Hi, I'd like us to have a toy of our own next year. We make components for other people's brands, with our own lines and toolroom. Tooling doesn't scare me, but every bought-in assembly is money leaving the house. The idea is a radio-controlled astronaut robot, about 300 mm tall, for children of six and up, that throws pictures on the bedroom wall in the dark. It should walk, slide, turn and dance with its arms and head moving too, play music, show expressions on its face and notice a touch on the head. Children must be able to pose arms and head by hand, and change the set of pictures without tools. Plan for 100,000 a year. The 2.4 GHz handset exists, so leave it out.

What I need: under 800 g, and a metre of hard floor in 8 seconds or less. At least six pictures per set, each at least 200 mm across at 1 m, and sharp from 0.5 m away. It runs on a rechargeable 3.7 V supply for at least 0.7 hours, at an average of 2.5 W, and charges from a USB-C plug with a body of 12.35 by 6.5 mm. No wires on show, and the battery only comes out with a tool.

It has to pass EN 71-1. For us that means 110 N pressed on the head, a 90 N pull on a hand or foot, and 0.34 N m of twist on an arm or the head. I want it to leave the factory at 13 euros or less, without handset and tooling. How you make it and who supplies what is up to you.

## Design

## What the child will do to it

Driving is the light duty. Handling sets the strength, and I take four cases:

- 110 N down on the head, through neck, hips and feet.
- 90 N on a hand or foot, in any direction.
- 0.34 N m of twist on arm or head, so both need a slipping joint and firm stops.
- A child holds the body and pushes both feet the same way, 20 N each.

At 13 euros, motors are the first thing to save.

## Two motors for everything that moves

| Question | Chosen | Alternative | Why it loses |
|---|---|---|---|
| Walking | Driven wheels in the feet, legs swing freely | A servo at each joint | Lifting a foot means moving the weight 43 mm sideways, which adds axes and motors |
| Motor place | One in each foot, 17 mm above the floor | Both in the torso | Drive must cross two moving joints, and 32 g moves up |
| Leg | Two parallel links | One link | At 12° the sole tilts, and one end of its 63.5 mm wheelbase lifts 13 mm |
| Arms and head | Rods from the legs | Three more motors | Cost |
| Picture | Film and lens | Small display | Cost |

Both motors together slide the robot, opposite directions turn it, and alternating pulses walk it.

Each foot has a 130 motor and four 12:36 spur stages, 81:1. The axle turns at 9,000 / 81 = 111 rpm. On 28 mm tyres that is 0.16 m/s. With 0.55 mN m from the motor and 67% efficiency, the axle gets 0.03 N m, or 2.1 N at the floor per foot. At the 0.5 A limit it is 0.06 N m. The last mesh then carries 0.06 / 0.009 = 6.7 N, about 15 MPa in a 3 mm wide acetal tooth.

## Legs that part and come back

The links are 72 mm long and 13 mm apart, and swing ±12°. A rocker in the pelvis makes one leg go back as the other goes forward. About 4 N of body weight on 72 mm tries to part them further, at 290 N mm/rad. Two 4.7 N/mm springs, 12.5 mm from the rocker's pivot, answer with about 850. Moulded slots round the rear hip pins end the swing.

A pushrod runs from a peg ahead of each hip to a crank pin behind the shoulder, so each arm swings against its own leg, by about 12° × 11 / 9.5 = 14°. The left crank also turns the head about 5°.

| Axis | Needs | Gets |
|---|---|---|
| Drive, 10° ramp | 6.4 N × sin 10° = 1.1 N | 4.3 N from both motors, but tyre grip may allow only about 2 N |
| Parting the legs to 12° | (850 − 290) × 0.21 / 144 mm = 0.8 N per foot | 2.1 N, but tyre grip may allow only about 1 N |
| Shoulder | 0.3 N arm × 45 mm = 0.014 N m | toothed clutch, estimated 0.06 to 0.12 N m |
| Neck | about 0.002 N m to swing the head | O-ring, estimated 0.05 N m |

The elbows hold by O-rings too. Focus, tray and disc are moved by hand.

## An 81 mm projector in a 58 mm chest

An 11 mm frame and a 40 mm lens give 11 × 1,000 / 41.7, about 265 mm across at 1 m. From bezel to lamp board the optics take 81 mm, and the chest is 58 mm deep at its rim. So lamp and film go into a backpack, and a black tube carries the beam through the chest. The bezel turns the lens barrel ±45° on a 16 mm lead. That moves it ±2 mm and focuses from far away to about 0.45 m.

Eight frames sit on a 16 mm radius, with 1.2 mm of disc between them. The disc rides on a tray that pulls out sideways. A spring finger moulded in the lamp house sets each picture and keeps the tray in, with no extra piece.

## Pins for a sideways pull

90 N sideways at mid-foot acts 88 mm below the hip: 7.9 N m. If the front 5 mm hip pin takes it alone, it sees 7,900 / 12.3 = 642 MPa. Soft steel would bend, so the hip pins are hardened to class 10.9, which yields near 940 MPa. So are the leg pegs, which 20 N on each foot loads with 20 × 72 / 11 = 131 N. Both pegs then press 262 N on the rocker's ABS post, 6.8 mm out from the hip frame's beam. At its 7.9 mm root that is 262 × 6.8 / 48 = 37 MPa, over 0.6 of a yield near 40 MPa, so this case is missed. The post must get thicker or a steel core before release.

## Materials and tools at 100,000 a year

| Pieces | Material | Process | What it asks |
|---|---|---|---|
| Shells, links, frame, projector bodies | ABS | injection moulding | walls of mostly 1.5 to 2 mm, draft, halves parted at the seam |
| Gears, gearboxes, wheels, clutches, rocker, rods, neck | acetal | injection moulding | thin webs, gear bores cored straight |
| Visor, bezel | PC | injection moulding | polished steel |
| Lenses | acrylic | injection moulding | flat rim for gate and seat |
| Tyres | TPE | injection moulding | a section that strips off its core |
| Axles | C10C | cold heading | on the drive axle, gear seat and collar upset in one piece |
| Hip pins, leg pegs | 23MnB4 | cold heading, hardening | plain shapes |
| Springs | spring steel | coiling | closed ends |
| Film | PET | die cutting | a notch that clocks it |
| Boards | FR4 | reflow soldering | sockets on one face |

Both feet share gearbox, gears, wheels and rear link. One gear serves three stages. Each shoulder half fits both sides, turned round.

## Bought parts, supply and leads

I buy motors, cell, speaker, microphone, LEDs, connectors, switch, O-rings, dowels, washers, screws, foam pad, copper foil and the boards' chips. The cell holds 0.6 Ah × 3.7 V = 2.2 Wh. With every load at its most the robot draws 1.6 A, behind a 2 A resettable fuse.

Head and speaker leads pass through the 10 mm neck bore, and stops at ±45° protect them. Each motor's pair runs down inside its leg, through a thigh window that passes the plug. No two sockets on the main board are alike, so leads can't be swapped there.

## Building it, and opening it again

The chest's back is the base. Hip frame, arms and head go in from the front, and the chest front closes over them with the lens. Legs are built complete but for the outer thigh cover, pinned on, and then covered. Pelvis, lamp house, board and backpack follow.

With film tray and cell out, three screws free the backpack and show every plug on the main board. The cell has its own door, with two captive screws. The hip pins are pressed in, so a broken leg link means replacing more than the link.

## Check against the brief

| Target | Verdict |
|---|---|
| About 300 mm tall | Met, 298.5 mm |
| Under 800 g | To be tested; estimated 650 g |
| 1 m in 8 s | Met at rated motor speed, 6.1 s |
| Walking, turning, dancing | To be tested; grip is the narrow point, and if it falls short, the tyres must grip better or the centring springs be softer |
| Music, expressions, touch | To be tested; speaker, 40 LEDs and a foil under the crown |
| Posing by hand | To be tested; slip torques are estimates |
| Six pictures, changed without tools | Met, eight on a pull-out tray |
| 200 mm at 1 m | Met, about 265 mm; brightness to be tested |
| Sharp from 0.5 m | Met, about 0.45 m |
| 0.7 h at 2.5 W | 2.2 / 2.5 = 0.88 h; the average draw is to be tested |
| USB-C plug | Fits by size, in an opening of 12.6 × 6.8 mm; that leaves about 0.13 mm on each side, so its alignment with the socket is to be tested |
| No wires on show, tool for battery | Battery met. Wires missed; the motor leads cross a gap of about 6 mm at each ankle, which is shielded only in front. Before release that shield must run on round the sides and back, with clearance for the ±12° swing. A plain wall at the side would hit the leg link's flange, which comes down to 11 mm above the ankle pins and reaches past the opening's edge, so wall and flange have to be worked out together |
| 110 N on the head | To be tested; the legs run out to their stops, with about 60 N on each |
| 90 N pull | Along a limb, to be tested. Across it, missed: at 0.6 of yield I estimate 60 N for a leg and 25 N for an arm. Before release the legs must become 90 / 60 = 1.5 times as strong and the arms 90 / 25 = 3.6 times, which may raise weight and price. Stronger mouldings alone won't do for the legs, as the front hip pin by itself bears 0.6 × 940 × 12.3 / 88 = 79 N |
| 0.34 N m twist | To be tested at the stops |
| 13 euros | Not costed; two motors, film and shared pieces serve it. Bought parts, moulding and assembly have to be priced before tooling starts |

The plain leg bores also let the torso rock, by an estimated 1.5°. That avoids bought bearings, but whether walk and picture stay steady enough is open; if not, the bores need a longer straight stretch. The model doesn't yet have the stronger rocker post, or the extended ankle shields and the stronger legs and arms that the table asks for.

design.py (build123d, millimetres) builds the pieces and their assembly, and ends with product, the parts list, where each made piece names the folder of its shop programs. Its other words: bodies: what moves as one, the first standing still; joins: how the copies of a body hold; joints: a tree, each at 0 in the pose drawn; holds_by: the pair that keeps a setting, or hand, or load; stops: copies that meet at the end of a range; loops: pins that close a linkage; couples: gears, screws, belts and cables; followers: pushed along until they touch; rolls: how it runs on the floor; springs: their two ends; cables: drawn only; order: each copy with the way it comes from, and how far; show: about six seconds of the product at work; comes_out: pulls right out; along: threaded on before the wire is fixed; limbs: a latch, tab or flap that bends as part of its piece; yearly: how many are made in a year; spec: the ratings, loads, sizes and flows of such a product; drives: what moves each axis. Part 1 of 4:

FILE: design.py
"""Radio-controlled projection toy robot. x is the robot's left, -y its front; heights are above the floor."""

import math
from functools import cache

from build123d import *


def ring(z, half, y0, y1, *more):
    """A row of a skin that is symmetric in x."""
    return (z, -half, half, y0, y1, *more)


# ---- Mouldings and screws
WALL, THIN, RIB = 2.0, 1.6, 1.4
DRAFT, CORE_DRAFT = 1.5, 0.6  # outer faces, which lean from each seam; ribs, bosses and bores
LEAN = math.tan(math.radians(CORE_DRAFT))
LIP = 1.2  # height of the step that sets two shells to each other
SCREW, SCREW_LENGTH, PILOT, CLEAR, BOSS = 2.6, 8, 2.15, 2.9, 5.4
SMALL, SMALL_LENGTH, SMALL_PILOT, SMALL_CLEAR, SMALL_BOSS = 2.2, 6.5, 1.8, 2.4, 4.6
WELL, WELL_TUBE, WELL_FLOOR = 5.4, 7.8, 1.2
WASHER, WASHER_BORE, WASHER_T = 9, 3.2, 0.8  # ISO 7093 M3
PIN, PIN_BORE, AXLE_BORE, LAND = 3, 3.08, 3.15, 2  # LAND: as much of a core pin as may go without draft
GRIP = 0.008  # how far a knurled pin stretches its seat; the knurls stand 0.1 over the pin and are drawn smooth
CORD = 1.5  # section of all friction rings

# ---- Feet. A row: z, x from and to, y from and to, blend, tilt along y, drop of toe and heel
FOOT_X = 43
FOOT = (ring(2.5, 22, -40, 42), ring(2.5, 32.8, -53, 56, 4), ring(31.5, 31.3, -50, 49, 8, 0.12, 2), ring(46, 26, -43, 37, 4, 0.13, 4),
        ring(48.5, 15, -28, 25, 8, 0.08, 2), ring(48.5, 3, -5, 5, 0, 0.08))
FOOT_N = 4.2
FOOT_TOP = (25, -43.8, 38)  # half width, toe and heel of the grey top
FOOT_SCREWS, FOOT_SEAT = ((-35, 20), (44, 24)), 13.5
FOOT_TABS = ((-20, 34.5), (2, 38))  # y, underside
INSTEP = ((-7, -34), (7, -34), (14.8, -20), (14.8, 24), (-14.8, 24), (-14.8, -20))
GUARD, GUARD_BEAD = (9, -23.5, -13, 56), (0.9, 47.3)  # half width, front, back and top of the block before the ankle; depth and top of the step at its foot
SOLE_Z, SOLE_T, SOLE_BOW = 2.5, 1.5, 1.4  # the ends of the opening lean, for the mould's shut-off
SOLE = ((20, -43.8), (23.5, -28), (23.5, 38.2))  # one side of the opening under the foot

# ---- Drive, 81:1 from a 130 motor
MODULE, SMALL_TEETH, LARGE_TEETH, SHIFT, BACKLASH = 0.5, 12, 36, 0.3, 0.1
CENTRES = MODULE * (SMALL_TEETH + LARGE_TEETH) / 2
RATIO = (LARGE_TEETH // SMALL_TEETH) ** 4
TYRE, RIM, TYRE_W, ROLLER, ROLLER_W = 28, 23, 9, 14, 6
AXLE, IDLER = (27, TYRE / 2), (-36.5, ROLLER / 2)
TRAIN_RISE = 15  # degrees from the axle up to the line of the clusters
TRAIN_Y, TRAIN_Z = AXLE[0] - CENTRES * math.cos(math.radians(TRAIN_RISE)), AXLE[1] + CENTRES * math.sin(math.radians(TRAIN_RISE))
WHEEL_W, PINION_W, GEAR_STEP = 3, 4, 3.5
CLUSTERS = tuple((5.5 - k * GEAR_STEP, TRAIN_Y - (2 - k) * CENTRES) for k in range(3))  # x of the wheel's inner face, y
MOTOR_X, MOTOR_Y = 2, TRAIN_Y - 3 * CENTRES
MOTOR_W, MOTOR_H, MOTOR_L, MOTOR_END, MOTOR_SHAFT = 15, 20, 25, 10, 2  # 130 can
GEAR_PIN, GEAR_BORE, CASE_PIN_L = 2, 2.15, 24  # ISO 2338
CASE_W, CASE_WALL, CASE_TOP = 13.2, 1.4, 36.5
TOWER = (-7.5, 19.5, 47.5)
CASE = ((-41.5, 4.1), (39, 4.1), (39, 26), (35, CASE_TOP), (TOWER[1] + 1, CASE_TOP), (TOWER[1], TOWER[2]), (TOWER[0], TOWER[2]), (TOWER[0], CASE_TOP), (-29, CASE_TOP), (-41.5, 26))
CASE_SCREWS, WIRE_GRIP = ((-22, 31.2), (30, 31.2)), (-11, 33)
WHEEL_X, HUB_R, HUB_FLOOR = CASE_W + 0.3, 3.3, 1.2
AXLE_L, IDLER_L = (2 * (WHEEL_X + width - HUB_FLOOR) for width in (TYRE_W, ROLLER_W))  # the axles bottom in their hubs
AXLE_GEAR_X, GEAR_SEAT, AXLE_COLLAR = CLUSTERS[2][0] - GEAR_STEP - 0.2, 3.4, 4.4

# ---- Legs
HIP_Z, LEG, LINK_GAP, STRIDE = 113, 72, 13, 12
ANKLE_Z = HIP_Z - LEG
THIGH_X, THIGH_W, STRIPE_W, STRIPE_Z = 36.7, 15.5, 6.5, 103.5
THIGH = ((0, -18.3, 19.5, 92.5, 128), (12.3, -18, 19.2, 92.8, 127.7, 1.5), (THIGH_W, -15, 16.5, 95, 124.5, 1.2), (THIGH_W, -8, 8, 102, 118))
THIGH_N = (2.8, 2.3, 5, 2.8)
THIGH_SCREW, THIGH_SEAT = (1, 100.5), 10.8
THIGH_WIRE = ((-3.5, 5), (118, 123))  # window that passes a motor plug
KNEE = (-8.7, 12.9, -20, 81, 97)  # sides, front, bottom, top
HUB, MAIN_HUB_W, REAR_HUB_W = 6.8, 14.6, 9  # two links make each leg a parallelogram
REAR_WEB, REAR_FLANGE = (3.4, 6.2), (8, 2)  # the rear link is a straight cross
HIP_PIN, HIP_BORE, HIP_HUB, HIP_PIN_L, HIP_PIN_HEAD = 5, 5.08, 8.4, 46.5, 7.4
PEG, PEG_Y, PEG_X, PEG_L = 3.5, -11, 13.3, 28  # the leg's steel peg that works rocker and pushrod
SHIN_X, SHIN_N = 41.5, 4.6
SHIN = (ring(55, 14, -18, 18, 0, 0.05), (55, -25.4, 25.8, -30.3, 28, 3, 0.05), (66, -25.2, 25.4, -29.6, 33.5, 7, 0.1), (87, -23.2, 22, -26.3, 34, 3.5, 0.02), ring(87, 12, -14, 16, 0, 0.02))
SHIN_SCREWS, SHIN_SEAT = ((-19.5, 74.5), (5, 60), (26, 79)), 5
SHIN_NOTCH = (-6.3, 8.7, -27.8, 62)  # sides, floor and top of the recess in front
SHIN_GROOVE = (-19, 27, 76, 80.5, 0.8)

# ---- Hips and waist
PELVIS = (ring(102.5, 7, -5, 5), ring(102.5, 22, -19, 22.5, 9), ring(123, 36.5, -28.5, 26.5, 11, 0, 3), ring(141, 37, -28.5, 26, 2.5, 0, 6.5),
          ring(141, 28, -18, 17, 0, 0, 6.5), ring(141, 8, -5, 5))
PELVIS_N, THIGH_SWING = (3.2, 3.2, 2.7, 2.7), {-1: 37.6, 1: 41}
LEG_OPENING = ((18.5, 95), (18.5, 107), (32.5, 129.6), (45, 130.6), (45, 95))
PELVIS_SCREWS, PELVIS_SEAT = ((-6, 125), (6, 125)), -5
LEAD_NOTCH = (5, 131.3, 134.8)  # half width, bottom and top of the motor leads' way into the backpack
WAIST = (ring(131.5, 34, -25.5, 23.5, 0), ring(135.5, 33.6, -25, 23, 1.5), ring(141.5, 31, -21, 22, 2.5), ring(153, 30.6, -20.6, 21.6))
WAIST_N, WAIST_ARCH = (3.2, 3.2, 2.7, 2.7), 58
FRAME_W, FRAME_T, FRAME_X, FRAME_Z = THIGH_X - THIGH_W - 0.2, 1.5, 11.5, (143, 157)
FRAME_SCREWS = tuple((x, z) for z in FRAME_Z for x in (-FRAME_X, FRAME_X))
APRON = (15, 135.2, 25.4)  # half width, bottom and inner face of the chest's tail under the backpack
ROCKER_T, ROCKER_Y, ROCKER_FORK, ROCKER_TOP, ROCKER_POST = 4, -10.2, 14.5, 7, 6.6
SPRING_X, SPRING_Z, SPRING_PIP = 12.5, (HIP_Z + ROCKER_TOP, 132), 1.3  # a spring stands on each arm of the rocker
ROD_T, ROD_W, EYE_WALL, CRANK_PEG = 2.6, 3.4, 1.6, 3

# ---- Chest
CHEST_TOP = 192
CHEST = (ring(142, 8, -6, 6), ring(142, 28, -17, 17, 0, 0, -8), ring(142, 42, -30.5, 28, 3, 0, -8), ring(172, 39, -29, 28, 20),
         ring(CHEST_TOP, 34, -24, 25, 8), ring(CHEST_TOP, 14, -12, 12))
CHEST_N = 3.2
CHEST_SCREWS, CHEST_SEAT = ((-31, 153.5), (31, 153.5), (-20, 170), (20, 170)), -3
CHEST_WINDOW = (12.5, 162, 181.5)  # for the light tube and the head's leads

# ---- Backpack
PACK_Y = 56
PACK = (ring(-PACK_Y, 18, 140, 182), ring(-PACK_Y, 30.4, 130, 191.4, 3), ring(-48, 30.6, 129.8, 191.6, 0.5), ring(-47, 31.4, 129, 192.2, 0.5),
        ring(-38, 31.6, 128.8, 192.4, 0.5), ring(-37, 32.4, 128, 193, 0.5), ring(-16, 32.9, 127.5, 193.4))
PACK_N = 7
PACK_SEAT = (ring(124, 37.4, -20, 26.9), ring(138, 37.4, -20, 26.9, 2), ring(142, 42.4, -20, 28.4, 2), ring(172, 39.4, -20, 28.3, 20), ring(197, 33.2, -20, 24.7))
PACK_DIMPLE = ((50, 52.5), (177, 184))  # the narrow recess in each flank
BOARD_Y, BOARD_T = 35.8, 1.6
MAIN_BOARD, BOARD_WINDOW = (27, 131.5, 189.6), (12, 160.5, 182.3)  # half width, bottom, top
PACK_SCREWS = ((4, 186), (19, 153), (-11.5, 137.9))  # round the film tray's way
BAY = (22.5, 135.5, 161.3, 44.5)  # half width, bottom, top, floor: takes an 802040 cell with its protection board, and 2 for it to swell
CELL, CELL_PLUG, CHANNEL = (43, 8, 20), (24, 5.6, 3.8), 4.1  # the cell's plug lies in a channel under it
DOOR_SCREWS, DOOR_T, DOOR_TABS = ((-15, 165), (15, 165)), 1.5, ((-8, -2), (2, 8))
DOOR_SCREW_L, DOOR_NECK, DOOR_HOLE = 9, (1.8, 4.5), 2.1  # the thread is turned through the door once; the screw then hangs in it by its neck
USB_X, SWITCH_X = 12, -1

# ---- Projector. Lamp and film lie in the backpack, and a tray brings the disc in from the robot's right
LENS_Z, BEZEL, BEZEL_Y = 170, 24, -32.5
DISC, DISC_T, FILM_R, FRAME_D, FRAMES, FILM_T = 46.6, 2, 16, 11, 8, 0.2
DISC_SLANT, FLUTES = 20, 40  # degrees from the optical axis down to the disc's centre
FILM_RADII, FILM_KEY, FILM_RECESS = (9.8, 22.2), (3, 20.2, 19), 0.3  # the key's width, radius and angle from the first frame
TRAY, TRAY_T, TRAY_POST, TRAY_END, TRAY_TAB, TRAY_TRAVEL = 47.2, 1.5, 6, -31.5, -39, 50
RAIL_Y, PLATE_T, LAMP_PLATE_Y = 28.2, 1.5, 32.1
TRAY_Y = RAIL_Y + 0.05
DISC_Y = TRAY_Y + TRAY_T + 0.05
DETENT_R, DETENT_HOLE, DETENT_DEPTH, DETENT_PRESS, FINGER = 7, 2.2, 0.6, 0.3, (5, 14)  # the spring finger's width and length: 3.5 N/mm
LENS, LENS_RADIUS, LENS_Y, LENS_EDGE = 11, 39, -12.5, 1.6  # acrylic, 40 mm focal length: it throws a disc 265 across at 1 m, sharp from 0.45 m on
CONDENSER, CONDENSER_CLEAR, CONDENSER_RADII, CONDENSER_Y = 15, 13, (8.5, 20), 35.9
LAMP_Y, LAMP_SCREW_X = 48.2, 8
BARREL, BARREL_Y = 14, (-30.5, -6.5)
FOCUS_LEAD, FOCUS_TURN, LUG_ANGLE, LUG_Y, LUG_T = 16, 45, 30, -17.5, 2
RECESS_Y, COLLAR_Y, GUIDE, GUIDE_Y, RING_GROOVE = -24.8, -21.6, 20, -9.1, (16.3, 2)
PROJECTOR_SCREWS, TUBE_END = ((-24, 161.5), (24, 161.5)), 26

# ---- Shoulders and arms
SHOULDER_X, SHOULDER_Z, BALL = 43.7, 179.6, 27
JOURNAL, FLANGE, JOURNAL_X = 13, 17, (-6.5, -8.7, -11.1)  # from the ball's centre: its flat, the flange's two faces
SPINDLE, SPINDLE_END = 6.8, -25.2
KEYWAY_W, KEYWAY_FLOOR = 1.6, 2.5  # two keyways, in which the clutch dog slides under torque
CRANK_T, CRANK_R, NECK_PEG_R, CLUTCH, CLUTCH_TEETH, TOOTH_H, DOG_T = 2.4, 9.5, 7.8, 12.4, 12, 0.7, 2.4
CRANK_X = JOURNAL_X[2] - CRANK_T
DOG_X = CRANK_X - TOOTH_H - DOG_T
SHOULDER_RANGE, CAM_FLANK, CAM_TIP = (-30, 120), 7.2, 12.2  # a cam on the flange meets the chest at both ends
SPLAY, UPPER_ARM, BEND, ELBOW_RANGE = 37, 36.5, 37, 60
BONE, KNUCKLE, TRUNNION = 14, 20, 5  # the elbow's hinge
SLEEVE_END, SLEEVE_SCREW_Z = -29, -20
SLEEVE = (ring(SLEEVE_END, 5, -5, 5), ring(SLEEVE_END, 10.6, -10.8, 10.8, 1.3), ring(-12, 9.2, -9.6, 9.6, 1.3), ring(-12, 5, -5, 5))
FOREARM_L, FOREARM_N = 31, 2.5
FOREARM = (ring(-FOREARM_L, 6, -6, 6), ring(-FOREARM_L, 16.8, -17.4, 17.4, 1.8), ring(-25.5, 17.2, -17.8, 17.8, 1.3), ring(-23.5, 16, -16.6, 16.6, 1),
           ring(-3, 12.4, -14, 14, 5), ring(7.6, 11, -11, 11, 3), ring(7.6, 4, -4, 4))
FOREARM_SCREWS = ((-10.6, -22.5), (0.5, -15))
WRIST, ROLL, PALM_L, PALM_SLANT = 9, 45, 26.5, 13
PALM_TILT = math.tan(math.radians(PALM_SLANT))
PALM = (ring(-PALM_L, 5, -8, 8, 0, PALM_TILT), (-PALM_L, -12.4, 14, -15.5, 17, 2.5, PALM_TILT), (-11, -14, 16, -16.6, 17.6, 8, 0.1), ring(-0.2, 13, -14, 14, 2.5), ring(-0.2, 3, -3, 3))
PALM_N, PALM_SCREW = 2.9, (4, -10)
FINGER_W, FINGER_X = 6.8, (-8.6, 10.4)
FINGERS = ((-10, -4, -2.5, -9, 9), (-10, -6.2, -1, -2 * FINGER_W + 0.4, 2 * FINGER_W - 0.4, 1.2), (-2.6, -8.3, 10.2, -2 * FINGER_W + 0.1, 2 * FINGER_W - 0.1, 1.6),
           (WALL + 0.1, *FINGER_X, -2 * FINGER_W, 2 * FINGER_W))
THUMB_ROOT, THUMB_L, THUMB_W, THUMB_T, THUMB_SLANT, THUMB_STEM = (-2.1, -16.2, -17), 20, 7.6, 5.4, 43, 4
THUMB_HOLLOW, THUMB_NECK, THUMB_FOOT = 2.7, (-1.2, 3.95), (2.2, 2.4, 5)  # where the coring starts; the stem's sides; lap, front and back of its T foot

# ---- Neck
NECK, NECK_BORE, NECK_FLANGE, NECK_FOOT, NECK_RANGE = 18, 10, 23, 15, 45
COLLAR_Z, COLLAR_H, COLLAR_FORK, SHELF_T, NECK_FLANGE_T = 184.1, 4, 23, 1.6, 1.4
NECK_TOP, NECK_RING = 199, 15.5

# ---- Head. Its rows run along -y: depth, x from and to, z from and to, blend
HEAD_Z = (193.5, 298.5)
HEAD_FRONT = (ring(0, 61, *HEAD_Z), ring(25, 60.2, 194.2, 297.7, 30), ring(39, 46, 195, 287, 30), ring(47, 22, 221, 257, 30), ring(47, 3, 236, 242))
HEAD_BACK = (ring(-46, 3, 243, 249), ring(-46, 29, 221, 271, 40), ring(-23, 60.3, 194.2, 297.8, 40), ring(0, 61, *HEAD_Z))
HEAD_N = (2.4, 2.4, 2.9, 2.9)
HEAD_SCREWS, HEAD_SEAT = ((-22, 285), (22, 285), (-48.5, 221), (48.5, 221)), -15
VISOR, VISOR_N, RIM_W = (45.5, 203.8, 274.6), 3.25, 3.6
EYE_X, EYE_Z, DOT_PITCH, DOT, LED, LED_T, DOT_COLUMNS, DOT_ROWS = 17.7, 241, 4.1, 3.2, 3, 0.7, 5, 4
ARCH = {(0, 0), (4, 0), (0, 1), (1, 1), (2, 1), (3, 1), (4, 1), (1, 2), (2, 2), (3, 2)}  # the dots that are lit
MASK_Y, MASK_T, MASK_SEAT, MASK_SCREWS = -37, 1.2, -17, ((-51, 232), (51, 232), (-51, 256), (51, 256))
FACE_BOARD, FACE_CENTRE, FACE_SCREWS = (59, 39), (0, -5), ((0, EYE_Z - 9), (0, EYE_Z + 9))
FACE_Y = MASK_Y + MASK_T + LED_T + 0.25  # the board stands off, so that no LED enters the mask
PINHOLE, PINHOLE_Z, MICROPHONE, MICROPHONE_Y = 1.9, 199.5, 4, -31
EAR_Z, EAR_X, EAR, EAR_N = 244, 63.3, 13.5, (5, 2.15, 2.15, 2.15)
EAR_PAD = (ring(52, 24.5, -24.5, 24.5), ring(60.3, 19.3, -19.8, 19.8, 1), ring(EAR_X, 17, -17.5, 17.5, 1.2), ring(EAR_X, 5, -5, 5))
SPEAKER, SPEAKER_T, SPEAKER_Y, SPEAKER_Z, STRAP_X = 28, 5, 40, 246, 19


# ---------------------------------------------------------------- Shaping

CUT, KEEP = Mode.SUBTRACT, Mode.INTERSECT


def lerp(a, b, t):
    return tuple(p + (q - p) * t for p, q in zip(a, b))


def mitres(rows):
    """For each row, how far its height and its four sides move when the surface sinks by 1."""
    out = []
    for k in range(len(rows)):
        spans = [(rows[i], rows[i + 1]) for i in (k - 1, k) if 0 <= i < len(rows) - 1]
        normals = []
        for s, sign in ((1, -1), (2, 1), (3, -1), (4, 1)):
            n = [Vector(b[0] - a[0], -sign * (b[s] - a[s])).normalized() for a, b in spans]
            normals.append(((n[0] + n[-1]) / (1 + n[0].dot(n[-1])), sign))
        is_open = len(spans) == 1 and spans[0][0][0] != spans[0][1][0]
        dz = 0 if is_open else -sum(m.Y for m, _ in normals) / 4
        out.append((dz, *(sign * (-(m.dot(m) + m.Y * dz) / m.X if m.X > 0.3 else -m.X) for m, sign in normals)))
    return out


def bands(rows, wall):
    """The rows, sunk by wall, as straight runs (two rows) and blends (three)."""
    rows = [(*r, 0, 0, 0)[:8] for r in rows]
    moves = mitres(rows)
    rows = [(*(v + wall * m for v, m in zip(r, move)), max(r[5] - wall * abs(move[0]), 0.4 * r[5]), *r[6:], *move) for r, move in zip(rows, moves)]
    for end, near in ((0, 1), (-1, -2)):
        if wall > 0 and not moves[end][0]:
            rows[end] = (*lerp(rows[end], rows[near], -0.5 / abs(rows[end][0] - rows[near][0]))[:5], *rows[end][5:])
    out, last = [], None
    for a, b in zip(rows, rows[1:]):
        length = math.hypot(b[0] - a[0], sum(abs(b[s] - a[s]) for s in range(1, 5)) / 4)
        s, t = a[5] / length, b[5] / length
        p, q = (lerp(a, b, s), lerp(a, b, 1 - t)) if s + t < 0.9 or not s * t else (lerp(a, b, s / (s + t)),) * 2
        if s + t >= 0.9 and not s * t:
            p = q = b if s else a
        out += [(last, a, p)] * bool(s) + [(p, q)] * (p != q)
        last = q
    return out


def skin(rows, n, wall=0.0, split=None, side=0, at=Plane.XY, spread=1.0):
    """A smooth solid lofted along z through rounded sections. n: 2 is an ellipse, 6 nearly square; one for each quarter if they differ.
    wall: the room inside. split: "x" or "y", the pull of its mould, which gives draft; side: only that half. spread: how far a row's drop reaches into the corners."""
    lean = math.tan(math.radians(DRAFT)) if split else 0

    def quarter(r, sx, sy, power):
        diagonal = 2 ** (-1 / power)
        m = min(1, 0.776 + 1.45 * (diagonal - 0.707))
        k = (16 * diagonal - 5 - 6 * m) / 4
        cx, cy = (r[1] + r[2]) / 2 * (split != "x"), (r[3] + r[4]) / 2 * (split != "y")
        points = []
        for u, v, drop in ((1, 0, 0), (1, k, 0), (m, m, spread), (k, 1, 1), (0, 1, 1)):
            x, y = cx + (r[1 + (sx > 0)] - cx) * u, cy + (r[3 + (sy > 0)] - cy) * v
            deep = lean * abs(x if split == "x" else y)
            x, y = x + deep * r[9 + (sx > 0)] * u * (split == "y"), y + deep * r[11 + (sy > 0)] * v * (split == "x")
            points.append(at.from_local_coords((x, y, r[0] + deep * r[8] + r[6] * y - r[7] * drop)))
        return points

    runs = bands(rows, wall)
    quarters = [(*way, power) for way, power in zip(((1, 1), (-1, 1), (-1, -1), (1, -1)), n if isinstance(n, tuple) else (n,) * 4) if side in (0, way[split == "y"])]
    faces = [Face.make_bezier_surface([quarter(r, *q) for r in run]) for q in quarters for run in runs]
    tip = 0 if split == "y" else -1
    seam = [Edge.make_bezier(*(quarter(r, *q)[tip] for r in run)) for q in quarters for run in runs] if side else []
    for end in (runs[0][0], runs[-1][-1]):
        for group in ([q for q in quarters if q[split == "y"] == s] for s in (1, -1)) if split and end[8] or side else (quarters,):
            curves = [quarter(end, *q) for q in group]
            across = [Edge.make_line(curves[0][tip], curves[1][tip])] if len(group) == 2 else []
            faces += [Face(Wire([*(Edge.make_bezier(*c) for c in curves), *across]))] if group else []
            seam += across
    return Solid(Shell(faces + ([Face(Wire(seam))] if side else [])))


def point(axis, t, u, v):
    """t along the axis; u and v are the other two of x, y and z, in that order."""
    return Vector(*{"x": (t, u, v), "y": (u, t, v), "z": (u, v, t)}[axis])


def rod(axis, d, start, end, at=(0, 0), draft=0.0):
    """A round bar, d across at start, that grows by draft toward end."""
    plane, length = Plane(point(axis, start, *at), z_dir=point(axis, end - start, 0, 0)), abs(end - start)
    return Solid.make_cone(d / 2, d / 2 + length * math.tan(math.radians(draft)), length, plane) if draft else Solid.make_cylinder(d / 2, length, plane)


def outline(axis, t, corners, grow=0.0, r=0.0):
    """A polygon across the axis, grown all round, with corners of radius r."""
    corners = [Vector(*c) for c in corners]
    turn = math.copysign(1, sum(a.cross(b).Z for a, b in zip(corners, corners[1:] + corners[:1])))
    marks = []
    for a, b, c in zip(corners[-1:] + corners, corners, corners[1:] + corners[:1]):
        p, q = (b - a).normalized(), (c - b).normalized()
        b = b + Vector(p.Y + q.Y, -p.X - q.X) * (turn * grow / (1 + p.dot(q)))
        radius, half = r + grow * turn * math.copysign(1, p.cross(q).Z), math.radians(p.get_angle(q) / 2)
        back = radius * math.tan(half)
        marks.append([point(axis, t, m.X, m.Y) for m in ((b - p * back, b + (q - p).normalized() * (radius / math.cos(half) - radius), b + q * back) if r else (b,))])
    return Wire([e for m, following in zip(marks, marks[1:] + marks[:1]) for e in [Edge.make_three_point_arc(*m) for _ in m[2:]] + [Edge.make_line(m[-1], following[0])]])


def prism(axis, corners, start, end, draft=0.0, r=0.0, grow=0.0):
    """A polygon drawn from start to end; it grows by draft on the way."""
    first = outline(axis, start, corners, grow, r)
    if not draft:
        return Solid.extrude(Face(first), point(axis, end - start, 0, 0))
    return Solid.make_loft([first, outline(axis, end, corners, grow + abs(end - start) * math.tan(math.radians(draft)), r)], ruled=True)


def slab(axis, u, v, start, end, draft=0.0, r=0.0):
    """A box, u[0] to u[1] by v[0] to v[1] at start."""
    return prism(axis, ((u[0], v[0]), (u[1], v[0]), (u[1], v[1]), (u[0], v[1])), start, end, draft, r)


def turned(axis, profile, at=(0, 0)):
    """A profile of (radius, place along the axis), turned about the axis."""
    face = Face(Wire.make_polygon([point(axis, t, at[0], at[1] + r) for r, t in profile]))
    return Solid.revolve(face, 360, Axis(point(axis, 0, *at), point(axis, 1, 0, 0)))


def polar(r, degrees, centre=(0, 0)):
    return (centre[0] + r * math.cos(math.radians(degrees)), centre[1] + r * math.sin(math.radians(degrees)))


def sector(axis, radii, angles, start, end, at=(0, 0)):
    """Part of a ring."""
    arcs = [[point(axis, start, *polar(r, a, at)) for a in (angles[0], sum(angles) / 2, angles[1])] for r in radii]
    edges = [*(Edge.make_three_point_arc(*a) for a in arcs), *(Edge.make_line(arcs[0][k], arcs[1][k]) for k in (0, 2))]
    return Solid.extrude(Face(Wire(edges)), point(axis, end - start, 0, 0))


def bore(d, start, end, at=(0, 0), axis="x", waist=0.0, draft=LEAN, lead=0.3, land=0.0):
    """A through bore with a lead-in at each end, d across at its waist, where the two core pins meet; each pin is straight for land."""
    a, b = (d / 2 + (abs(t - waist) - land) * draft for t in (start, end))
    middle = [(d / 2, t) for t in sorted({waist - land, waist + land})] if draft else []
    return turned(axis, ((0, start), (a + lead, start), (a, start + lead), *middle, (b, end - lead), (b + lead, end), (0, end)), at)


def pin_seat(d, mouth, floor, at=(0, 0), axis="x", land=None):
    """A blind hole for a knurled pin: a lead-in, a taper, then a straight press fit down to the floor that stops the pin."""
    way, deep, tight = math.copysign(1, floor - mouth), abs(floor - mouth), GRIP * d / 2
    taper = deep - land if land else deep / 4
    wide = max(taper * LEAN - tight, 0.03)
    steps = ((wide + 0.27, 0), (wide, 0.4), (-tight, taper))
    return turned(axis, ((0, mouth), *((d / 2 + r, mouth + way * t) for r, t in steps), (d / 2 - tight, floor), (0, floor)), at)


def lead_in(d, mouth, way, at=(0, 0)):
    """The chamfer on a hole that runs that way along x."""
    return rod("x", d - 0.2, mouth + way * 0.55, mouth, at, 45)


def bar(a, b, width):
    """The corners of a strip from a to b."""
    across = Vector(a[1] - b[1], b[0] - a[0]).normalized() * (width / 2)
    return [(p[0] + s * across.X, p[1] + s * across.Y) for p, s in ((a, 1), (b, 1), (b, -1), (a, -1))]


def both(size):
    return (-size, size)


def bosses(axis, places, seat, root, inside=None, d=BOSS, pilot=PILOT):
    """Cored bosses for thread-forming screws, from their seat back into the wall."""
    lead, taper = math.copysign(0.4, root - seat), abs(root - seat) * LEAN
    made = [turned(axis, ((pilot / 2 + 0.3, seat), (d / 2, seat), (d / 2 + taper, root), (pilot / 2 - taper, root), (pilot / 2, seat + lead)), p) for p in places]
    return [s for b in made for s in (b & inside).solids()] if inside else made


def well_tubes(axis, places, seat, mouth, inside, socket=0.8):
    """Tubes that sink screw heads into a shell, down to the seat on the other shell's boss, whose tip they take in a socket."""
    tip, r = seat - math.copysign(socket, mouth - seat), WELL_TUBE / 2
    end = ((BOSS / 2 + 0.06, seat), (BOSS / 2 + 0.2, tip)) if socket else ()
    return [s for p in places for s in (turned(axis, ((0, seat), *end, (r, tip), (r + abs(mouth - tip) * LEAN, mouth), (0, mouth)), p) & inside).solids()]


def well_bores(axis, places, seat, mouth, more=0.0):
    way, top = math.copysign(1, mouth - seat), WELL / 2 + more + abs(mouth - seat) * LEAN
    floor = seat + way * (WELL_FLOOR - more)
    hole = () if more else ((0, seat - way * 0.01), (CLEAR / 2, seat - way * 0.01))
    return [turned(axis, (*hole, (0 if more else CLEAR / 2, floor), (WELL / 2 + more, floor), (top, mouth), (0, mouth)), p) for p in places]


def lip(body, axis, side, raised):
    """The step along a shell's rim: the tongue that stands out of one half, or the rebate that takes it. body(wall) is that half's skin."""
    def rim(wall):
        return (body(wall) & Face.make_rect(900, 900, Plane(point(axis, side * 0.01, 0, 0), z_dir=point(axis, 1, 0, 0)))).faces()[0]
    if raised:
        return Solid.extrude(Face(rim(1.01).outer_wire(), [rim(WALL - 0.07).outer_wire()]), point(axis, -side * LIP, 0, 0))
    return Solid.extrude(rim(0.92).translate(point(axis, -side, 0, 0)), point(axis, side * (LIP + 1.15), 0, 0))


def other_hand(piece):
    with BuildPart() as part:
        add(piece.mirror(Plane.YZ))
    return part.part


# ---------------------------------------------------------------- Foot drive


def gear_outline(teeth, shift):
    """Teeth of 20 degrees, the first along y; each flank is an arc through three points of the involute."""
    pitch, pressure = MODULE * teeth / 2, math.radians(20)
    base, root, tip = pitch * math.cos(pressure), pitch + MODULE * (shift - 1.25), pitch + MODULE * (shift + 1)
    at_pitch = (MODULE * (math.pi / 2 + 2 * shift * math.tan(pressure)) - BACKLASH / 2) / (2 * pitch) + math.tan(pressure) - pressure

    def half(r):
        angle = math.acos(min(base / r, 1))
        return math.degrees(at_pitch - math.tan(angle) + angle)

    edges = []
    for k in range(teeth):
        mid, radii = 360 * k / teeth, (root, (root + tip) / 2 + 0.1, tip)
        rising, falling = ([polar(r, mid + s * half(r)) for r in radii] for s in (-1, 1))
        edges += [Edge.make_three_point_arc(*rising), Edge.make_line(rising[-1], falling[-1]), Edge.make_three_point_arc(*falling[::-1]),
                  Edge.make_line(falling[0], polar(root, mid + 360 / teeth - half(root)))]
    return Plane.YZ * Face(Wire(edges))


@cache
def make_motor_pinion():
    with BuildPart() as part:
        extrude(gear_outline(SMALL_TEETH, SHIFT), PINION_W, dir=(1, 0, 0))
        add(bore(MOTOR_SHAFT - 0.05, 0, PINION_W, draft=0), mode=CUT)
    return part.part


@cache
def make_cluster_gear():
    with BuildPart() as part:
        extrude(gear_outline(LARGE_TEETH, -SHIFT), WHEEL_W, dir=(1, 0, 0))
        extrude(gear_outline(SMALL_TEETH, SHIFT), PINION_W, dir=(-1, 0, 0))
        add(turned("x", ((2.6, WHEEL_W), (2.8, WHEEL_W - 1.2), (6.6, WHEEL_W - 1.2), (6.8, WHEEL_W))), mode=CUT)
        add(bore(GEAR_BORE, -PINION_W, WHEEL_W, draft=0), mode=CUT)
    return part.part


@cache
def make_axle_gear():
    with BuildPart() as part:
        extrude(gear_outline(LARGE_TEETH, -SHIFT), WHEEL_W, dir=(1, 0, 0))
        add(turned("x", ((3.3, WHEEL_W), (3.5, WHEEL_W - 1.2), (6.6, WHEEL_W - 1.2), (6.8, WHEEL_W))), mode=CUT)
        add(rod("x", 2 * HUB_R, 0, -PINION_W, draft=-CORE_DRAFT))
        add(bore(GEAR_SEAT * (1 - GRIP), -PINION_W, WHEEL_W, draft=0), mode=CUT)
    return part.part


def hub_wheel(d, width, rim):
    """Hub, web and rim, drafted both ways from the middle; the hub is shut toward +x."""
    h, lean = width / 2, width / 2 * math.tan(math.radians(1))
    side = ((d / 2 - lean, h), (d / 2 - rim, h), (d / 2 - rim - lean, 0.9), (HUB_R + lean, 0.9), (HUB_R, h), (0, h))
    with BuildPart() as part:
        add(turned("x", (*((r, -x) for r, x in side[::-1]), (d / 2, 0), *side)))
        add(pin_seat(PIN, -h, h - HUB_FLOOR), mode=CUT)
    return part.part


@cache
def make_drive_wheel():
    return hub_wheel(RIM, TYRE_W, THIN)


@cache
def make_idler_roller():
    return hub_wheel(ROLLER, ROLLER_W, RIB)


@cache
def make_tyre():
    h, seat = TYRE_W / 2, RIM / 2 - 0.3  # stretched onto the wheel
    with BuildPart() as part:
        with BuildSketch():
            half = ((h, seat + 0.05), (h, TYRE / 2 - 0.8), (h - 1, TYRE / 2 - 0.05))
            Polygon((0, seat), *half, (0, TYRE / 2), *((-x, r) for x, r in half[::-1]), align=None)
        revolve(axis=Axis.X)
    return part.part


def pin_profile(d, length, lead=0.3, steps=()):
    """Half the section of a headed pin, along z from 0."""
    return ((0, 0), (d / 2 - lead, 0), (d / 2, lead), *steps, (d / 2, length - 0.3), (d / 2 - 0.3, length), (0, length))


def headed_pin(profile):
    with BuildPart() as part:
        with BuildSketch(Plane.XZ):
            Polygon(*profile, align=None)
        revolve(axis=Axis.Z)
    return part.part


SEAT_Z = (AXLE_L / 2 + AXLE_GEAR_X - PINION_W + 0.5, AXLE_L / 2 + AXLE_GEAR_X + WHEEL_W)  # the gear passes over the wheel's knurl and stops on a collar
AXLE_PROFILE = pin_profile(PIN, AXLE_L, steps=((PIN / 2, SEAT_Z[0] - 0.4), *((GEAR_SEAT / 2, z) for z in SEAT_Z), (AXLE_COLLAR / 2, SEAT_Z[1]), (AXLE_COLLAR / 2, SEAT_Z[1] + 1), (PIN / 2, SEAT_Z[1] + 1)))
IDLER_PROFILE = pin_profile(PIN, IDLER_L)


@cache
def make_axle():
    return headed_pin(AXLE_PROFILE)


@cache
def make_idler_axle():
    return headed_pin(IDLER_PROFILE)


def case_body(side, wall=0.0):
    """One half of the gearbox from outside, or with wall its room. The half toward -x carries the motor's cup."""
    body = prism("x", CASE, 0, side * (CASE_W - wall), -1, r=2.5 - wall / 2, grow=-wall)
    if side < 0:
        can = [(MOTOR_Y + a * (MOTOR_W / 2 + 0.03), TRAIN_Z + b * (MOTOR_H / 2 + 0.03)) for a, b in ((-1, -1), (1, -1), (1, 1), (-1, 1))]
        end = MOTOR_X - MOTOR_L - 0.1 - CASE_WALL + wall
        body += prism("x", can, end, -5, 0.5, r=2, grow=CASE_WALL - wall)
    return body


def case_notches(side):
    """Openings in the gearbox's rim: for the links, and under the axle gear."""
    return [slab("x", (TOWER[0] - 2, TOWER[1] + 2), (ANKLE_Z + 1, 60), 0, side * (MAIN_HUB_W / 2 + 0.4), -1),
            slab("x", (AXLE[0] - 5.5, AXLE[0] + 5.5), (0, 7), 0, side * 6, -1)]


def case_boss_cores(more=0.0):
    return [rod("x", 2.9 + 2 * more, 1.8 + more, -20, p, CORE_DRAFT) for p in CASE_SCREWS]


def motor_nest():
    """Three ribs of the lid that take the front of the can: they set the first pair of gears and keep the motor in its cup."""
    ribs = []
    for angle, r, outside in ((180, MOTOR_W / 2, 2.2), (62, MOTOR_H / 2, 2.2), (-62, MOTOR_H / 2, 3.6)):
        place = Pos(0, MOTOR_Y, TRAIN_Z) * Rot(angle, 0, 0)
        seat = prism("z", ((-1, 0), (-1, r + 0.35), (0, r + 0.35), (0.6, r + 0.02), (MOTOR_X + 0.1, r + 0.02), (MOTOR_X + 0.1, 0)), -2, 2)
        ribs.append((place * (slab("x", (r - 1.2, r + outside), both(0.7), 0, CASE_W - 1, CORE_DRAFT) - seat)) & case_body(1, 0.7))
    return ribs


def case_half(side):
    wall_x, far = side * (CASE_W - CASE_WALL), side * CASE_W
    pins = [((y, TRAIN_Z), GEAR_PIN, 4.4, x + WHEEL_W + 0.15 if side > 0 else x - PINION_W - 0.15) for x, y in CLUSTERS]
    pins += [((0, ANKLE_Z), PIN, HUB, side * (MAIN_HUB_W / 2 + 0.15)), ((LINK_GAP, ANKLE_Z), PIN, HUB, side * (REAR_HUB_W / 2 + 0.15))]
    with BuildPart() as part:
        add(case_body(side))
        add(case_body(side, CASE_WALL), mode=CUT)
        add(case_notches(side), mode=CUT)
        add([rod("x", outside, face, wall_x + side * 0.2, p, CORE_DRAFT) for p, _, outside, face in pins])
        add([rod("x", d, side * (CASE_PIN_L / 2 + 0.15), face, p, CORE_DRAFT) for p, d, _, face in pins[:3]], mode=CUT)
        add([rod("x", PIN + 0.03, far if side > 0 else -CASE_PIN_L / 2 - 0.15, face, p, CORE_DRAFT) for p, _, _, face in pins[3:]], mode=CUT)
        add(rod("x", 6, side * (CASE_W - 3.8), wall_x + side * 0.2, AXLE, CORE_DRAFT))
        add([rod("x", AXLE_BORE, far, 0, p, CORE_DRAFT) for p in (AXLE, IDLER)], mode=CUT)
        add([*(lead_in(d + 0.1, face, side, p) for p, d, _, face in pins), lead_in(AXLE_BORE, side * (CASE_W - 3.8), side, AXLE)], mode=CUT)
        add(rod("x", WELL_TUBE + 0.15 + 2 * (FOOT_SEAT + CASE_W) * LEAN, 0, far, FOOT_SCREWS[0]), mode=CUT)
        if side > 0:
            add(motor_nest())
            add([turned("x", ((BOSS / 2 + 0.4, wall_x - 2.5), (BOSS / 2 + 1.4, wall_x - 2.5), (BOSS / 2 + 1.45, wall_x + 0.2), (BOSS / 2 + 0.04, wall_x + 0.2), (BOSS / 2 + 0.08, wall_x - 2.1)), p)
                 for p in CASE_SCREWS])  # sockets that set the lid on the case's bosses
            add([lead_in(PIN, far, -1, p) for p, *_ in pins[3:]], mode=CUT)
            add([rod("x", CLEAR, 0, far, p) for p in CASE_SCREWS], mode=CUT)
        else:
            add([rod("x", BOSS, -wall_x, wall_x - 0.2, p, CORE_DRAFT) for p in CASE_SCREWS])
            add([slab("x", (y - 1, y + 1), (z + 2, CASE_TOP - 0.7), -0.1, wall_x - 0.2, CORE_DRAFT) for y, z in CASE_SCREWS])  # webs to the wall
            add([*(rod("x", PILOT, -wall_x, 3, p, -CORE_DRAFT) for p in CASE_SCREWS), *case_boss_cores()], mode=CUT)
            add([rod("x", 2.4, far - 4, far + 0.3, (WIRE_GRIP[0] + y, WIRE_GRIP[1]), CORE_DRAFT) for y in both(2.2)])  # posts that grip the motor's leads
            add(rod("x", MOTOR_END + 0.2, -20, -30, (MOTOR_Y, TRAIN_Z)), mode=CUT)
            add(slab("x", (MOTOR_Y - 4, MOTOR_Y + 4), (TRAIN_Z + 2, TRAIN_Z + 9), -20, -30, r=1), mode=CUT)  # for the motor's tags
    return part.part


@cache
def make_gearbox_case():
    return case_half(-1)


@cache
def make_gearbox_lid():
    return case_half(1)


# ---------------------------------------------------------------- Feet


@cache
def foot_skin(side, wall=0.0):
    return skin(FOOT, FOOT_N, wall, "x", side)


def foot_top_outline(side, grow=0.0):
    half, toe, heel = FOOT_TOP
    return skin([ring(z, half + grow + lean, toe - grow - lean, heel + grow + lean) for z, lean in ((26, 0.2), (60, -0.2))], 3.3, 0, "x", side)


def foot_openings(side):
    half = [(0, SOLE[0][1] - SOLE_BOW), *SOLE, (0, SOLE[-1][1] + SOLE_BOW)]
    return [foot_top_outline(0), prism("z", [(side * x, y) for x, y in ((-2, half[0][1]), *half, (-2, half[-1][1]))], 0, 6.5)]


def foot_half(side):
    inside = foot_skin(side, 1.3)
    with BuildPart() as part:
        add(foot_skin(side))
        add(foot_skin(side, WALL), mode=CUT)
        add(lip(lambda wall: foot_skin(0, wall), "x", side, side > 0), mode=Mode.ADD if side > 0 else CUT)
        add(foot_openings(side), mode=CUT)
        add(slab("x", (4, 4 + RIB), (12, 30), side * (CASE_W + 0.1), side * 40, CORE_DRAFT) & inside)  # rib against the gearbox
        add([rod("x", 2.6, side * (CASE_W + 0.15), side * 40, (y, ANKLE_Z - 0.2), CORE_DRAFT) & inside for y in (0, LINK_GAP)])  # posts that keep the ankle pins in
        if side > 0:
            add(bosses("x", FOOT_SCREWS, FOOT_SEAT, 40, inside))
        else:
            add(well_tubes("x", FOOT_SCREWS, FOOT_SEAT, -40, foot_skin(0, 1.3)))
            add(well_bores("x", FOOT_SCREWS, FOOT_SEAT, -40), mode=CUT)
    return part.part


@cache
def make_left_foot_outer():
    return foot_half(1)


@cache
def make_left_foot_inner():
    return foot_half(-1)


def make_right_foot_outer():
    return other_hand(make_left_foot_outer())


def make_right_foot_inner():
    return other_hand(make_left_foot_inner())


def foot_top_room(more=0.0):
    """All that lies under the foot's grey top."""
    return foot_skin(0).translate((0, 0, more - 2.3))


def foot_top_tabs(inner=FOOT_TOP[0] - 1.6, outer=FOOT_TOP[0] + 1.4):
    return [slab("z", sorted((s * inner, s * outer)), (y, y + 9), z, 55, CORE_DRAFT) for s in (1, -1) for y, z in FOOT_TABS]


def ankle_opening():
    return slab("z", both(CASE_W + 0.15), (TOWER[0] - 4, TOWER[1] + 1), ANKLE_Z, 60, 1, r=1)


def guard(wall=0.0):
    half, front, back, top = GUARD
    return slab("z", both(half - wall), (front + wall, back - wall), top - wall, 36, 1, r=2.2 - wall / 2)


@cache
def make_foot_top():
    under = foot_skin(0, 1.1)
    with BuildPart() as part:
        add(foot_skin(0).translate((0, 0, 0.4)) & foot_top_outline(0, -0.15))
        add(foot_top_outline(0, -3.6).cut(foot_skin(0).translate((0, 0, -0.5)), prism("z", INSTEP, 50, 30, 10, r=3)), mode=CUT)  # dish round the instep
        add([guard(), slab("z", both(GUARD[0] - 0.6), (GUARD[1] - GUARD_BEAD[0], GUARD[1] + 1), GUARD_BEAD[1], 36, 1, r=0.6)])
        add([foot_top_room(), guard(THIN)], mode=CUT)
        add([tab & foot_skin(0, WALL + 0.15) for tab in foot_top_tabs()] + [tab & under & foot_top_outline(0, -0.2) for tab in foot_top_tabs()])  # tabs under the foot's shoulders
        add([slab("z", both(10), (y, y + RIB), CASE_TOP + 0.1, 50, CORE_DRAFT) & under for y in (-27, 26)])  # ribs that stand on the gearbox
        add(ankle_opening(), mode=CUT)
    return part.part


@cache
def make_sole_plate():
    (corner, toe), (edge, front), (_, heel) = SOLE
    back, strip = AXLE[0] - 11.5, CASE_W - 0.4
    side = ((strip, toe + 0.15 - SOLE_BOW * (1 - strip / corner)), (strip, front), (edge - 0.2, front), (edge - 0.2, back), (strip, back), (strip, heel - 0.15 + SOLE_BOW * (1 - strip / edge)))
    with BuildPart() as part:
        add(prism("z", ((0, toe + 0.6 - SOLE_BOW), *side, (0, heel - 0.15 + SOLE_BOW), *((-x, y) for x, y in side[::-1])), SOLE_Z + SOLE_T, SOLE_Z, -2, r=1))
        for s in (1, -1):
            add(slab("z", sorted((s * (edge - 2), s * (edge - 0.2))), (-10, 12), SOLE_Z + SOLE_T, 6.8))
            add(slab("z", sorted((s * (edge - 2), s * (edge + 3))), (-10, 12), 5.4, 6.8))  # tab over the foot's floor
    return part.part


# ---------------------------------------------------------------- Legs


@cache
def shin_skin(side, wall=0.0):
    return skin(SHIN, SHIN_N, wall, "x", side)


def shin_openings(side):
    """For the knee, for the ankle, and the recess in front."""
    knee = [THIGH_X - SHIN_X + KNEE[0] - 0.15, THIGH_X - SHIN_X + KNEE[1] + 0.15][side > 0]
    return [slab("x", (KNEE[2] - 0.3, LINK_GAP + 4.5), (81, 95), 0, knee, -1, r=1), slab("x", (-26, 21), (45, 63), 0, side * 17, -1),
            slab("x", (-40, SHIN_NOTCH[2]), (45, SHIN_NOTCH[3]), 0, SHIN_NOTCH[side > 0], -4, r=1)]


def shin_groove(side, more=0.0):
    front, back, low, high, depth = SHIN_GROOVE
    return slab("x", (front - more, back + more), (low - more, high + more), side * 10, side * 30, 3, r=1.2) - shin_skin(side).translate((-side * (depth + more), 0, 0))


def shin_half(side):
    with BuildPart() as part:
        add(shin_skin(side))
        add(shin_skin(side, WALL) - slab("x", (-40, -26.2), (45, SHIN_NOTCH[3] + THIN), 0, side * 30, 1), mode=CUT)
        add(lip(lambda wall: shin_skin(0, wall), "x", side, side > 0) - slab("x", (-40, -20), (45, SHIN_NOTCH[3] + 1.2 + side * 0.1), -3, 3), mode=Mode.ADD if side > 0 else CUT)
        add([*shin_openings(1), *shin_openings(-1)], mode=CUT)
        if side > 0:
            add(shin_groove(side), mode=CUT)
            add(bosses("x", SHIN_SCREWS, SHIN_SEAT, 30, shin_skin(side, 1.3)))
        else:
            add(well_tubes("x", SHIN_SCREWS, SHIN_SEAT, -30, shin_skin(0, 1.3) + slab("x", (-5, 15), (50, 63), 10, -17.2)))
            add(well_bores("x", SHIN_SCREWS, SHIN_SEAT, -30), mode=CUT)
    return part.part


@cache
def make_left_shin_outer():
    return shin_half(1)


@cache
def make_left_shin_inner():
    return shin_half(-1)


def make_right_shin_outer():
    return other_hand(make_left_shin_outer())


def make_right_shin_inner():
    return other_hand(make_left_shin_inner())


@cache
def thigh_skin(side, wall=0.0):
    return skin(THIGH if side > 0 else [(-r[0], *r[1:]) for r in THIGH[::-1]], THIGH_N, wall, at=Plane.YZ)


def stripe_zone(side, grow=0.0):
    """Where the link's head shows between the thigh's halves."""
    return prism("x", ((-25, STRIPE_Z), (-8, STRIPE_Z), (6, 122), (12, 135), (-25, 135)), 0, side * (STRIPE_W + grow), -1 if grow else -1.2, grow=grow)


def thigh_openings(side):
    return [stripe_zone(side, 0.12), slab("x", (-25, 25), (85, KNEE[4] + 0.4), 0, KNEE[side > 0] + side * 0.15, -1),
            slab("x", (LINK_GAP - 4, 25), (85, KNEE[4] + 7), 0, side * 11, -1)]


def stride_slot(start, end, rim=0.0):
    """The rear hip pin runs in it; its ends stop the stride."""
    half = HIP_PIN / 2 + 0.25 + rim
    return sector("x", (LINK_GAP - half, LINK_GAP + half), both(STRIDE), start, end, (0, HIP_Z)).fuse(
        *(rod("x", HIP_PIN + 0.04 + 2.2 * rim, start, end, polar(LINK_GAP, a, (0, HIP_Z))) for a in both(STRIDE)))


def thigh_half(side):
    seat, far = side * THIGH_SEAT, side * THIGH_W
    with BuildPart() as part:
        add(thigh_skin(side))
        add(thigh_skin(side, THIN), mode=CUT)
        add(thigh_openings(side), mode=CUT)
        add(well_tubes("x", [THIGH_SCREW], seat, far, thigh_skin(side, 1), 0))
        add(well_bores("x", [THIGH_SCREW], seat, far + side), mode=CUT)
        add(rod("x", HIP_PIN_HEAD + 3 if side > 0 else HIP_HUB, seat + side * 0.1, far - side, (0, HIP_Z), CORE_DRAFT))
        if side > 0:
            add(rod("x", HIP_PIN_HEAD + 0.2, seat, far - THIN, (0, HIP_Z)), mode=CUT)
        else:
            add([stride_slot(far + 4, far, RIB) & thigh_skin(side, 1), rod("x", PEG + 3, seat - 0.1, far + 1, (PEG_Y, HIP_Z), CORE_DRAFT)])
            add([stride_slot(-10, far), slab("x", *THIGH_WIRE, far, -8, 1, r=0.8), *(rod("x", d + 0.15, far, 0, (y, HIP_Z), CORE_DRAFT) for d, y in ((HIP_PIN, 0), (PEG, PEG_Y)))], mode=CUT)
    return part.part


@cache
def make_left_thigh_outer():
    return thigh_half(1)


@cache
def make_left_thigh_inner():
    return thigh_half(-1)


def make_right_thigh_outer():
    return other_hand(make_left_thigh_outer())


def make_right_thigh_inner():
    return other_hand(make_left_thigh_inner())


def stripe_room(side):
    _, front, back, low, high = THIGH[0]
    return skin(sorted((side * x, front + t, back - t, low + t, high - t) for x, t in ((0, 2.5), (STRIPE_W + 1, 2.35))), THIGH_N, at=Plane.YZ)


def knee_guard():
    inner, outer, front, low, high = KNEE
    rows = [(x, front + cut, 10, low + cut / 2, high - cut / 2) for x, cut in ((inner, 2.4), (inner + 4, 0.1), (0, 0), (outer - 4, 0.2), (outer, 2.4))]
    hollow = [(x, front + cut, 12, low + cut - 1.4, high - cut + 1.4) for x, cut in ((inner - 1, 3.5), (0, 3.75), (outer + 1, 3.45))]
    return (skin(rows, 4.5, at=Plane.YZ) - skin(hollow, 4.5, at=Plane.YZ)).cut(*(slab("x", (-7, 20), (70, 110), 0, s * 20, 1) for s in (1, -1)))


PEG_FLOOR = PEG_X + PEG_L - THIGH_X

# Two flanges, as wide as the knee, carry a pull from the side: y, z and how far each stands from the web
LINK_FLANGES = (((-2.7, -0.6), (ANKLE_Z + 2, HIP_Z - 3), THIGH_SEAT - 0.4), ((-2.6, -0.7), (ANKLE_Z + 2.5, KNEE[4] - 2), KNEE[1] - 0.3), ((-2.7, -0.6), (ANKLE_Z + 11, HIP_Z - 3), KNEE[0] + 0.4),
                ((-9, -6.9), (68, HIP_Z - 2), KNEE[0] + 0.4), ((-9, -6.9), (68, HIP_Z - 2), THIGH_SEAT - 0.4))


@cache
def make_left_leg_link():
    ankle, hip, peg = FOOT_X - THIGH_X, (0, HIP_Z), (PEG_Y, HIP_Z)
    eyes = SHIN_SCREWS[:2]
    web = ((-3.2, ANKLE_Z), (3.2, ANKLE_Z), (5, 51), (11.3, 57), (11.3, 66), (6, 72), (6, 118), (6, 126), (-2, 126.8), (-10, 124), (-15, 119.5), (-17, 113.5), (-17, 105),
           (-14.5, 103), (-14.5, 96), (-18.5, 94), (-18.5, 81), (-25, 79.5), (-25, 69.5), (-10, 65), (-5, 56))
    with BuildPart() as part:
        add(prism("x", web, -1, 1))
        add([(thigh_skin(s) & stripe_zone(s)) - stripe_room(s) for s in (1, -1)])
        add(knee_guard())
        add([rod("x", d + 0.3, 0, x, p, -CORE_DRAFT) for d, p in ((HIP_HUB, hip), (BOSS, THIGH_SCREW)) for x in both(THIGH_SEAT)])
        add([rod("x", HUB + 0.4, 0, ankle + x, (0, ANKLE_Z), -CORE_DRAFT) for x in both(MAIN_HUB_W / 2)])
        add([slab("x", y, z, 0, x, -CORE_DRAFT) for y, z, x in LINK_FLANGES])
        add([rod("x", PEG + 3.6, 0, x, peg, -CORE_DRAFT) for x in (-THIGH_SEAT, PEG_FLOOR + THIN)])
        add([prism("x", bar(a, b, THIN), 0, x, -CORE_DRAFT) for a, b, x in ((hip, peg, 0.6 - THIGH_SEAT), *(((-8, THIGH_SCREW[1]), THIGH_SCREW, x) for x in (-7.8, THIGH_SEAT - 0.8)))])  # ribs from flange to flange
        add([bore(HIP_BORE, *both(THIGH_SEAT), hip, land=LAND), bore(PILOT - 0.2, *both(THIGH_SEAT), THIGH_SCREW),
             bore(PIN_BORE, ankle - MAIN_HUB_W / 2, ankle + MAIN_HUB_W / 2, (0, ANKLE_Z), waist=ankle, land=LAND)], mode=CUT)
        add(pin_seat(PEG, -THIGH_SEAT, PEG_FLOOR, peg, land=LAND), mode=CUT)
        add([rod("x", WELL_TUBE + 0.4, -2, 2, p) for p in eyes], mode=CUT)
    return part.part


def make_right_leg_link():
    return other_hand(make_left_leg_link())


@cache
def make_rear_leg_link():
    with BuildPart() as part:
        add([slab("x", both(deep / 2), (0, LEG), 0, x, -CORE_DRAFT) for wide, deep in (REAR_WEB, REAR_FLANGE) for x in both(wide / 2)])
        add([rod("x", d, 0, x, (0, z), -CORE_DRAFT) for d, z in ((HUB, 0), (HIP_HUB, LEG)) for x in both(REAR_HUB_W / 2)])
        add([bore(d, *both(REAR_HUB_W / 2), (0, z), land=LAND) for d, z in ((PIN_BORE, 0), (HIP_BORE, LEG))], mode=CUT)
    return part.part


PEG_PROFILE = pin_profile(PEG, PEG_L, 0.5)


@cache
def make_leg_peg():
    return headed_pin(PEG_PROFILE)


HIP_PIN_PROFILE = ((0, -HIP_PIN_L), (HIP_PIN / 2 - 0.3, -HIP_PIN_L), (HIP_PIN / 2, 0.3 - HIP_PIN_L), (HIP_PIN / 2, 0),
                   (HIP_PIN_HEAD / 2, 0), (HIP_PIN_HEAD / 2, 0.9), (HIP_PIN_HEAD / 2 - 0.3, 1.2), (0, 1.2))


@cache
def make_hip_pin():
    return headed_pin(HIP_PIN_PROFILE)


# ---------------------------------------------------------------- Hips


POST_END = ROCKER_Y - ROCKER_T / 2 - 0.1


def frame_cups(more=0.0):
    return [rod("y", WELL_TUBE + 0.2 + 2 * more, PELVIS_SEAT - more, 5, p, CORE_DRAFT) for p in PELVIS_SCREWS]


def frame_holes(s):
    """Seats of one leg's two pins, and a core between them."""
    floor = THIGH_X + THIGH_SEAT + 0.1 - HIP_PIN_L
    return [*(pin_seat(HIP_PIN, s * FRAME_W, s * floor, (y, HIP_Z)) for y in (0, LINK_GAP)), rod("x", LINK_GAP - HIP_PIN - 2 * THIN, s * FRAME_W, s * floor, (LINK_GAP / 2, HIP_Z), -CORE_DRAFT)]


def spring_pip(x, root, way):
    """What keeps the end of a centring spring in its place."""
    return prism("y", [(x + u, root + way * v) for u, v in ((-SPRING_PIP, -0.5), (SPRING_PIP, -0.5), (SPRING_PIP, 1.5), (SPRING_PIP - 0.5, 2), (0.5 - SPRING_PIP, 2), (-SPRING_PIP, 1.5))],
                 ROCKER_Y - SPRING_PIP, ROCKER_Y + SPRING_PIP)


def pip_windows():
    """The mould's steel reaches through these to the backs of the frame's pips."""
    return [slab("y", (x - SPRING_PIP - 0.2, x + SPRING_PIP + 0.2), (SPRING_Z[1] - 2.3, SPRING_Z[1] + 0.1), ROCKER_Y + SPRING_PIP, 5, 1) for x in both(SPRING_X)]


@cache
def make_hip_frame():
    half, top, notch, r = 16.5, FRAME_Z[1] + 4, 7.5, HIP_HUB / 2
    plate = ((-half, HIP_Z), (half, HIP_Z), (half, top), (notch, top), (notch, 143.5), (-notch, 143.5), (-notch, top), (-half, top))
    seat, rear = ROCKER_Y + ROCKER_T / 2 + 0.1, r - LINK_GAP * LEAN
    with BuildPart() as part:
        add(prism("y", plate, *both(FRAME_T / 2)))
        with BuildSketch(Plane.YZ):  # the beam that carries the legs
            with BuildLine():
                ends = [ThreePointArc((y, HIP_Z + a), (y + a, HIP_Z), (y, HIP_Z - a)) for y, a in ((0, -r), (LINK_GAP, rear))]
                for k in (0, 1):
                    Line(ends[k] @ 1, ends[1 - k] @ 0)
            make_face()
        extrude(amount=FRAME_W, both=True)
        add([slab("y", sorted((s * (half - 1.7), s * half)), (HIP_Z + 2, z), 0, y, -CORE_DRAFT) for s in (1, -1) for y, z in ((-4, top - 8), (4, top), (LINK_GAP + 1.5, FRAME_Z[0] + 5))])  # flanges
        add(slab("y", both(0.9), (HIP_Z + 2, HIP_Z + 16), 0, LINK_GAP, -1))
        add(rod("y", ROCKER_POST + 1.4, 0, seat, (0, HIP_Z), -CORE_DRAFT))
        add(rod("y", ROCKER_POST, seat, POST_END, (0, HIP_Z), -CORE_DRAFT))  # the rocker's pivot
        add(rod("y", PILOT, POST_END, -4.2, (0, HIP_Z), -CORE_DRAFT), mode=CUT)
        for x in both(SPRING_X):  # the springs' shelves, with gusset and pip
            add(slab("y", (x - 3.2, x + 3.2), (SPRING_Z[1] + 0.05, SPRING_Z[1] + 1.8), ROCKER_Y - 3, 0, CORE_DRAFT))
            add(slab("y", (x - 0.8, x + 0.8), (SPRING_Z[1] + 1, SPRING_Z[1] + 7.5), ROCKER_Y - 2, 0, CORE_DRAFT) & prism("x", ((1, 125), (1, 141), (-4, 141), (-14, 134), (-14, 125)), -20, 20))
            add(spring_pip(x, SPRING_Z[1], -1))
        add([rod("y", WELL_TUBE + 3, PELVIS_SEAT - FRAME_T, 0, p, CORE_DRAFT) for p in PELVIS_SCREWS])  # cups for the pelvis's screws
        add([*frame_cups(), *frame_holes(1), *frame_holes(-1), *pip_windows()], mode=CUT)
        add([rod("y", CLEAR, -10, 1, p) for p in (*FRAME_SCREWS, *PELVIS_SCREWS)], mode=CUT)
    return part.part
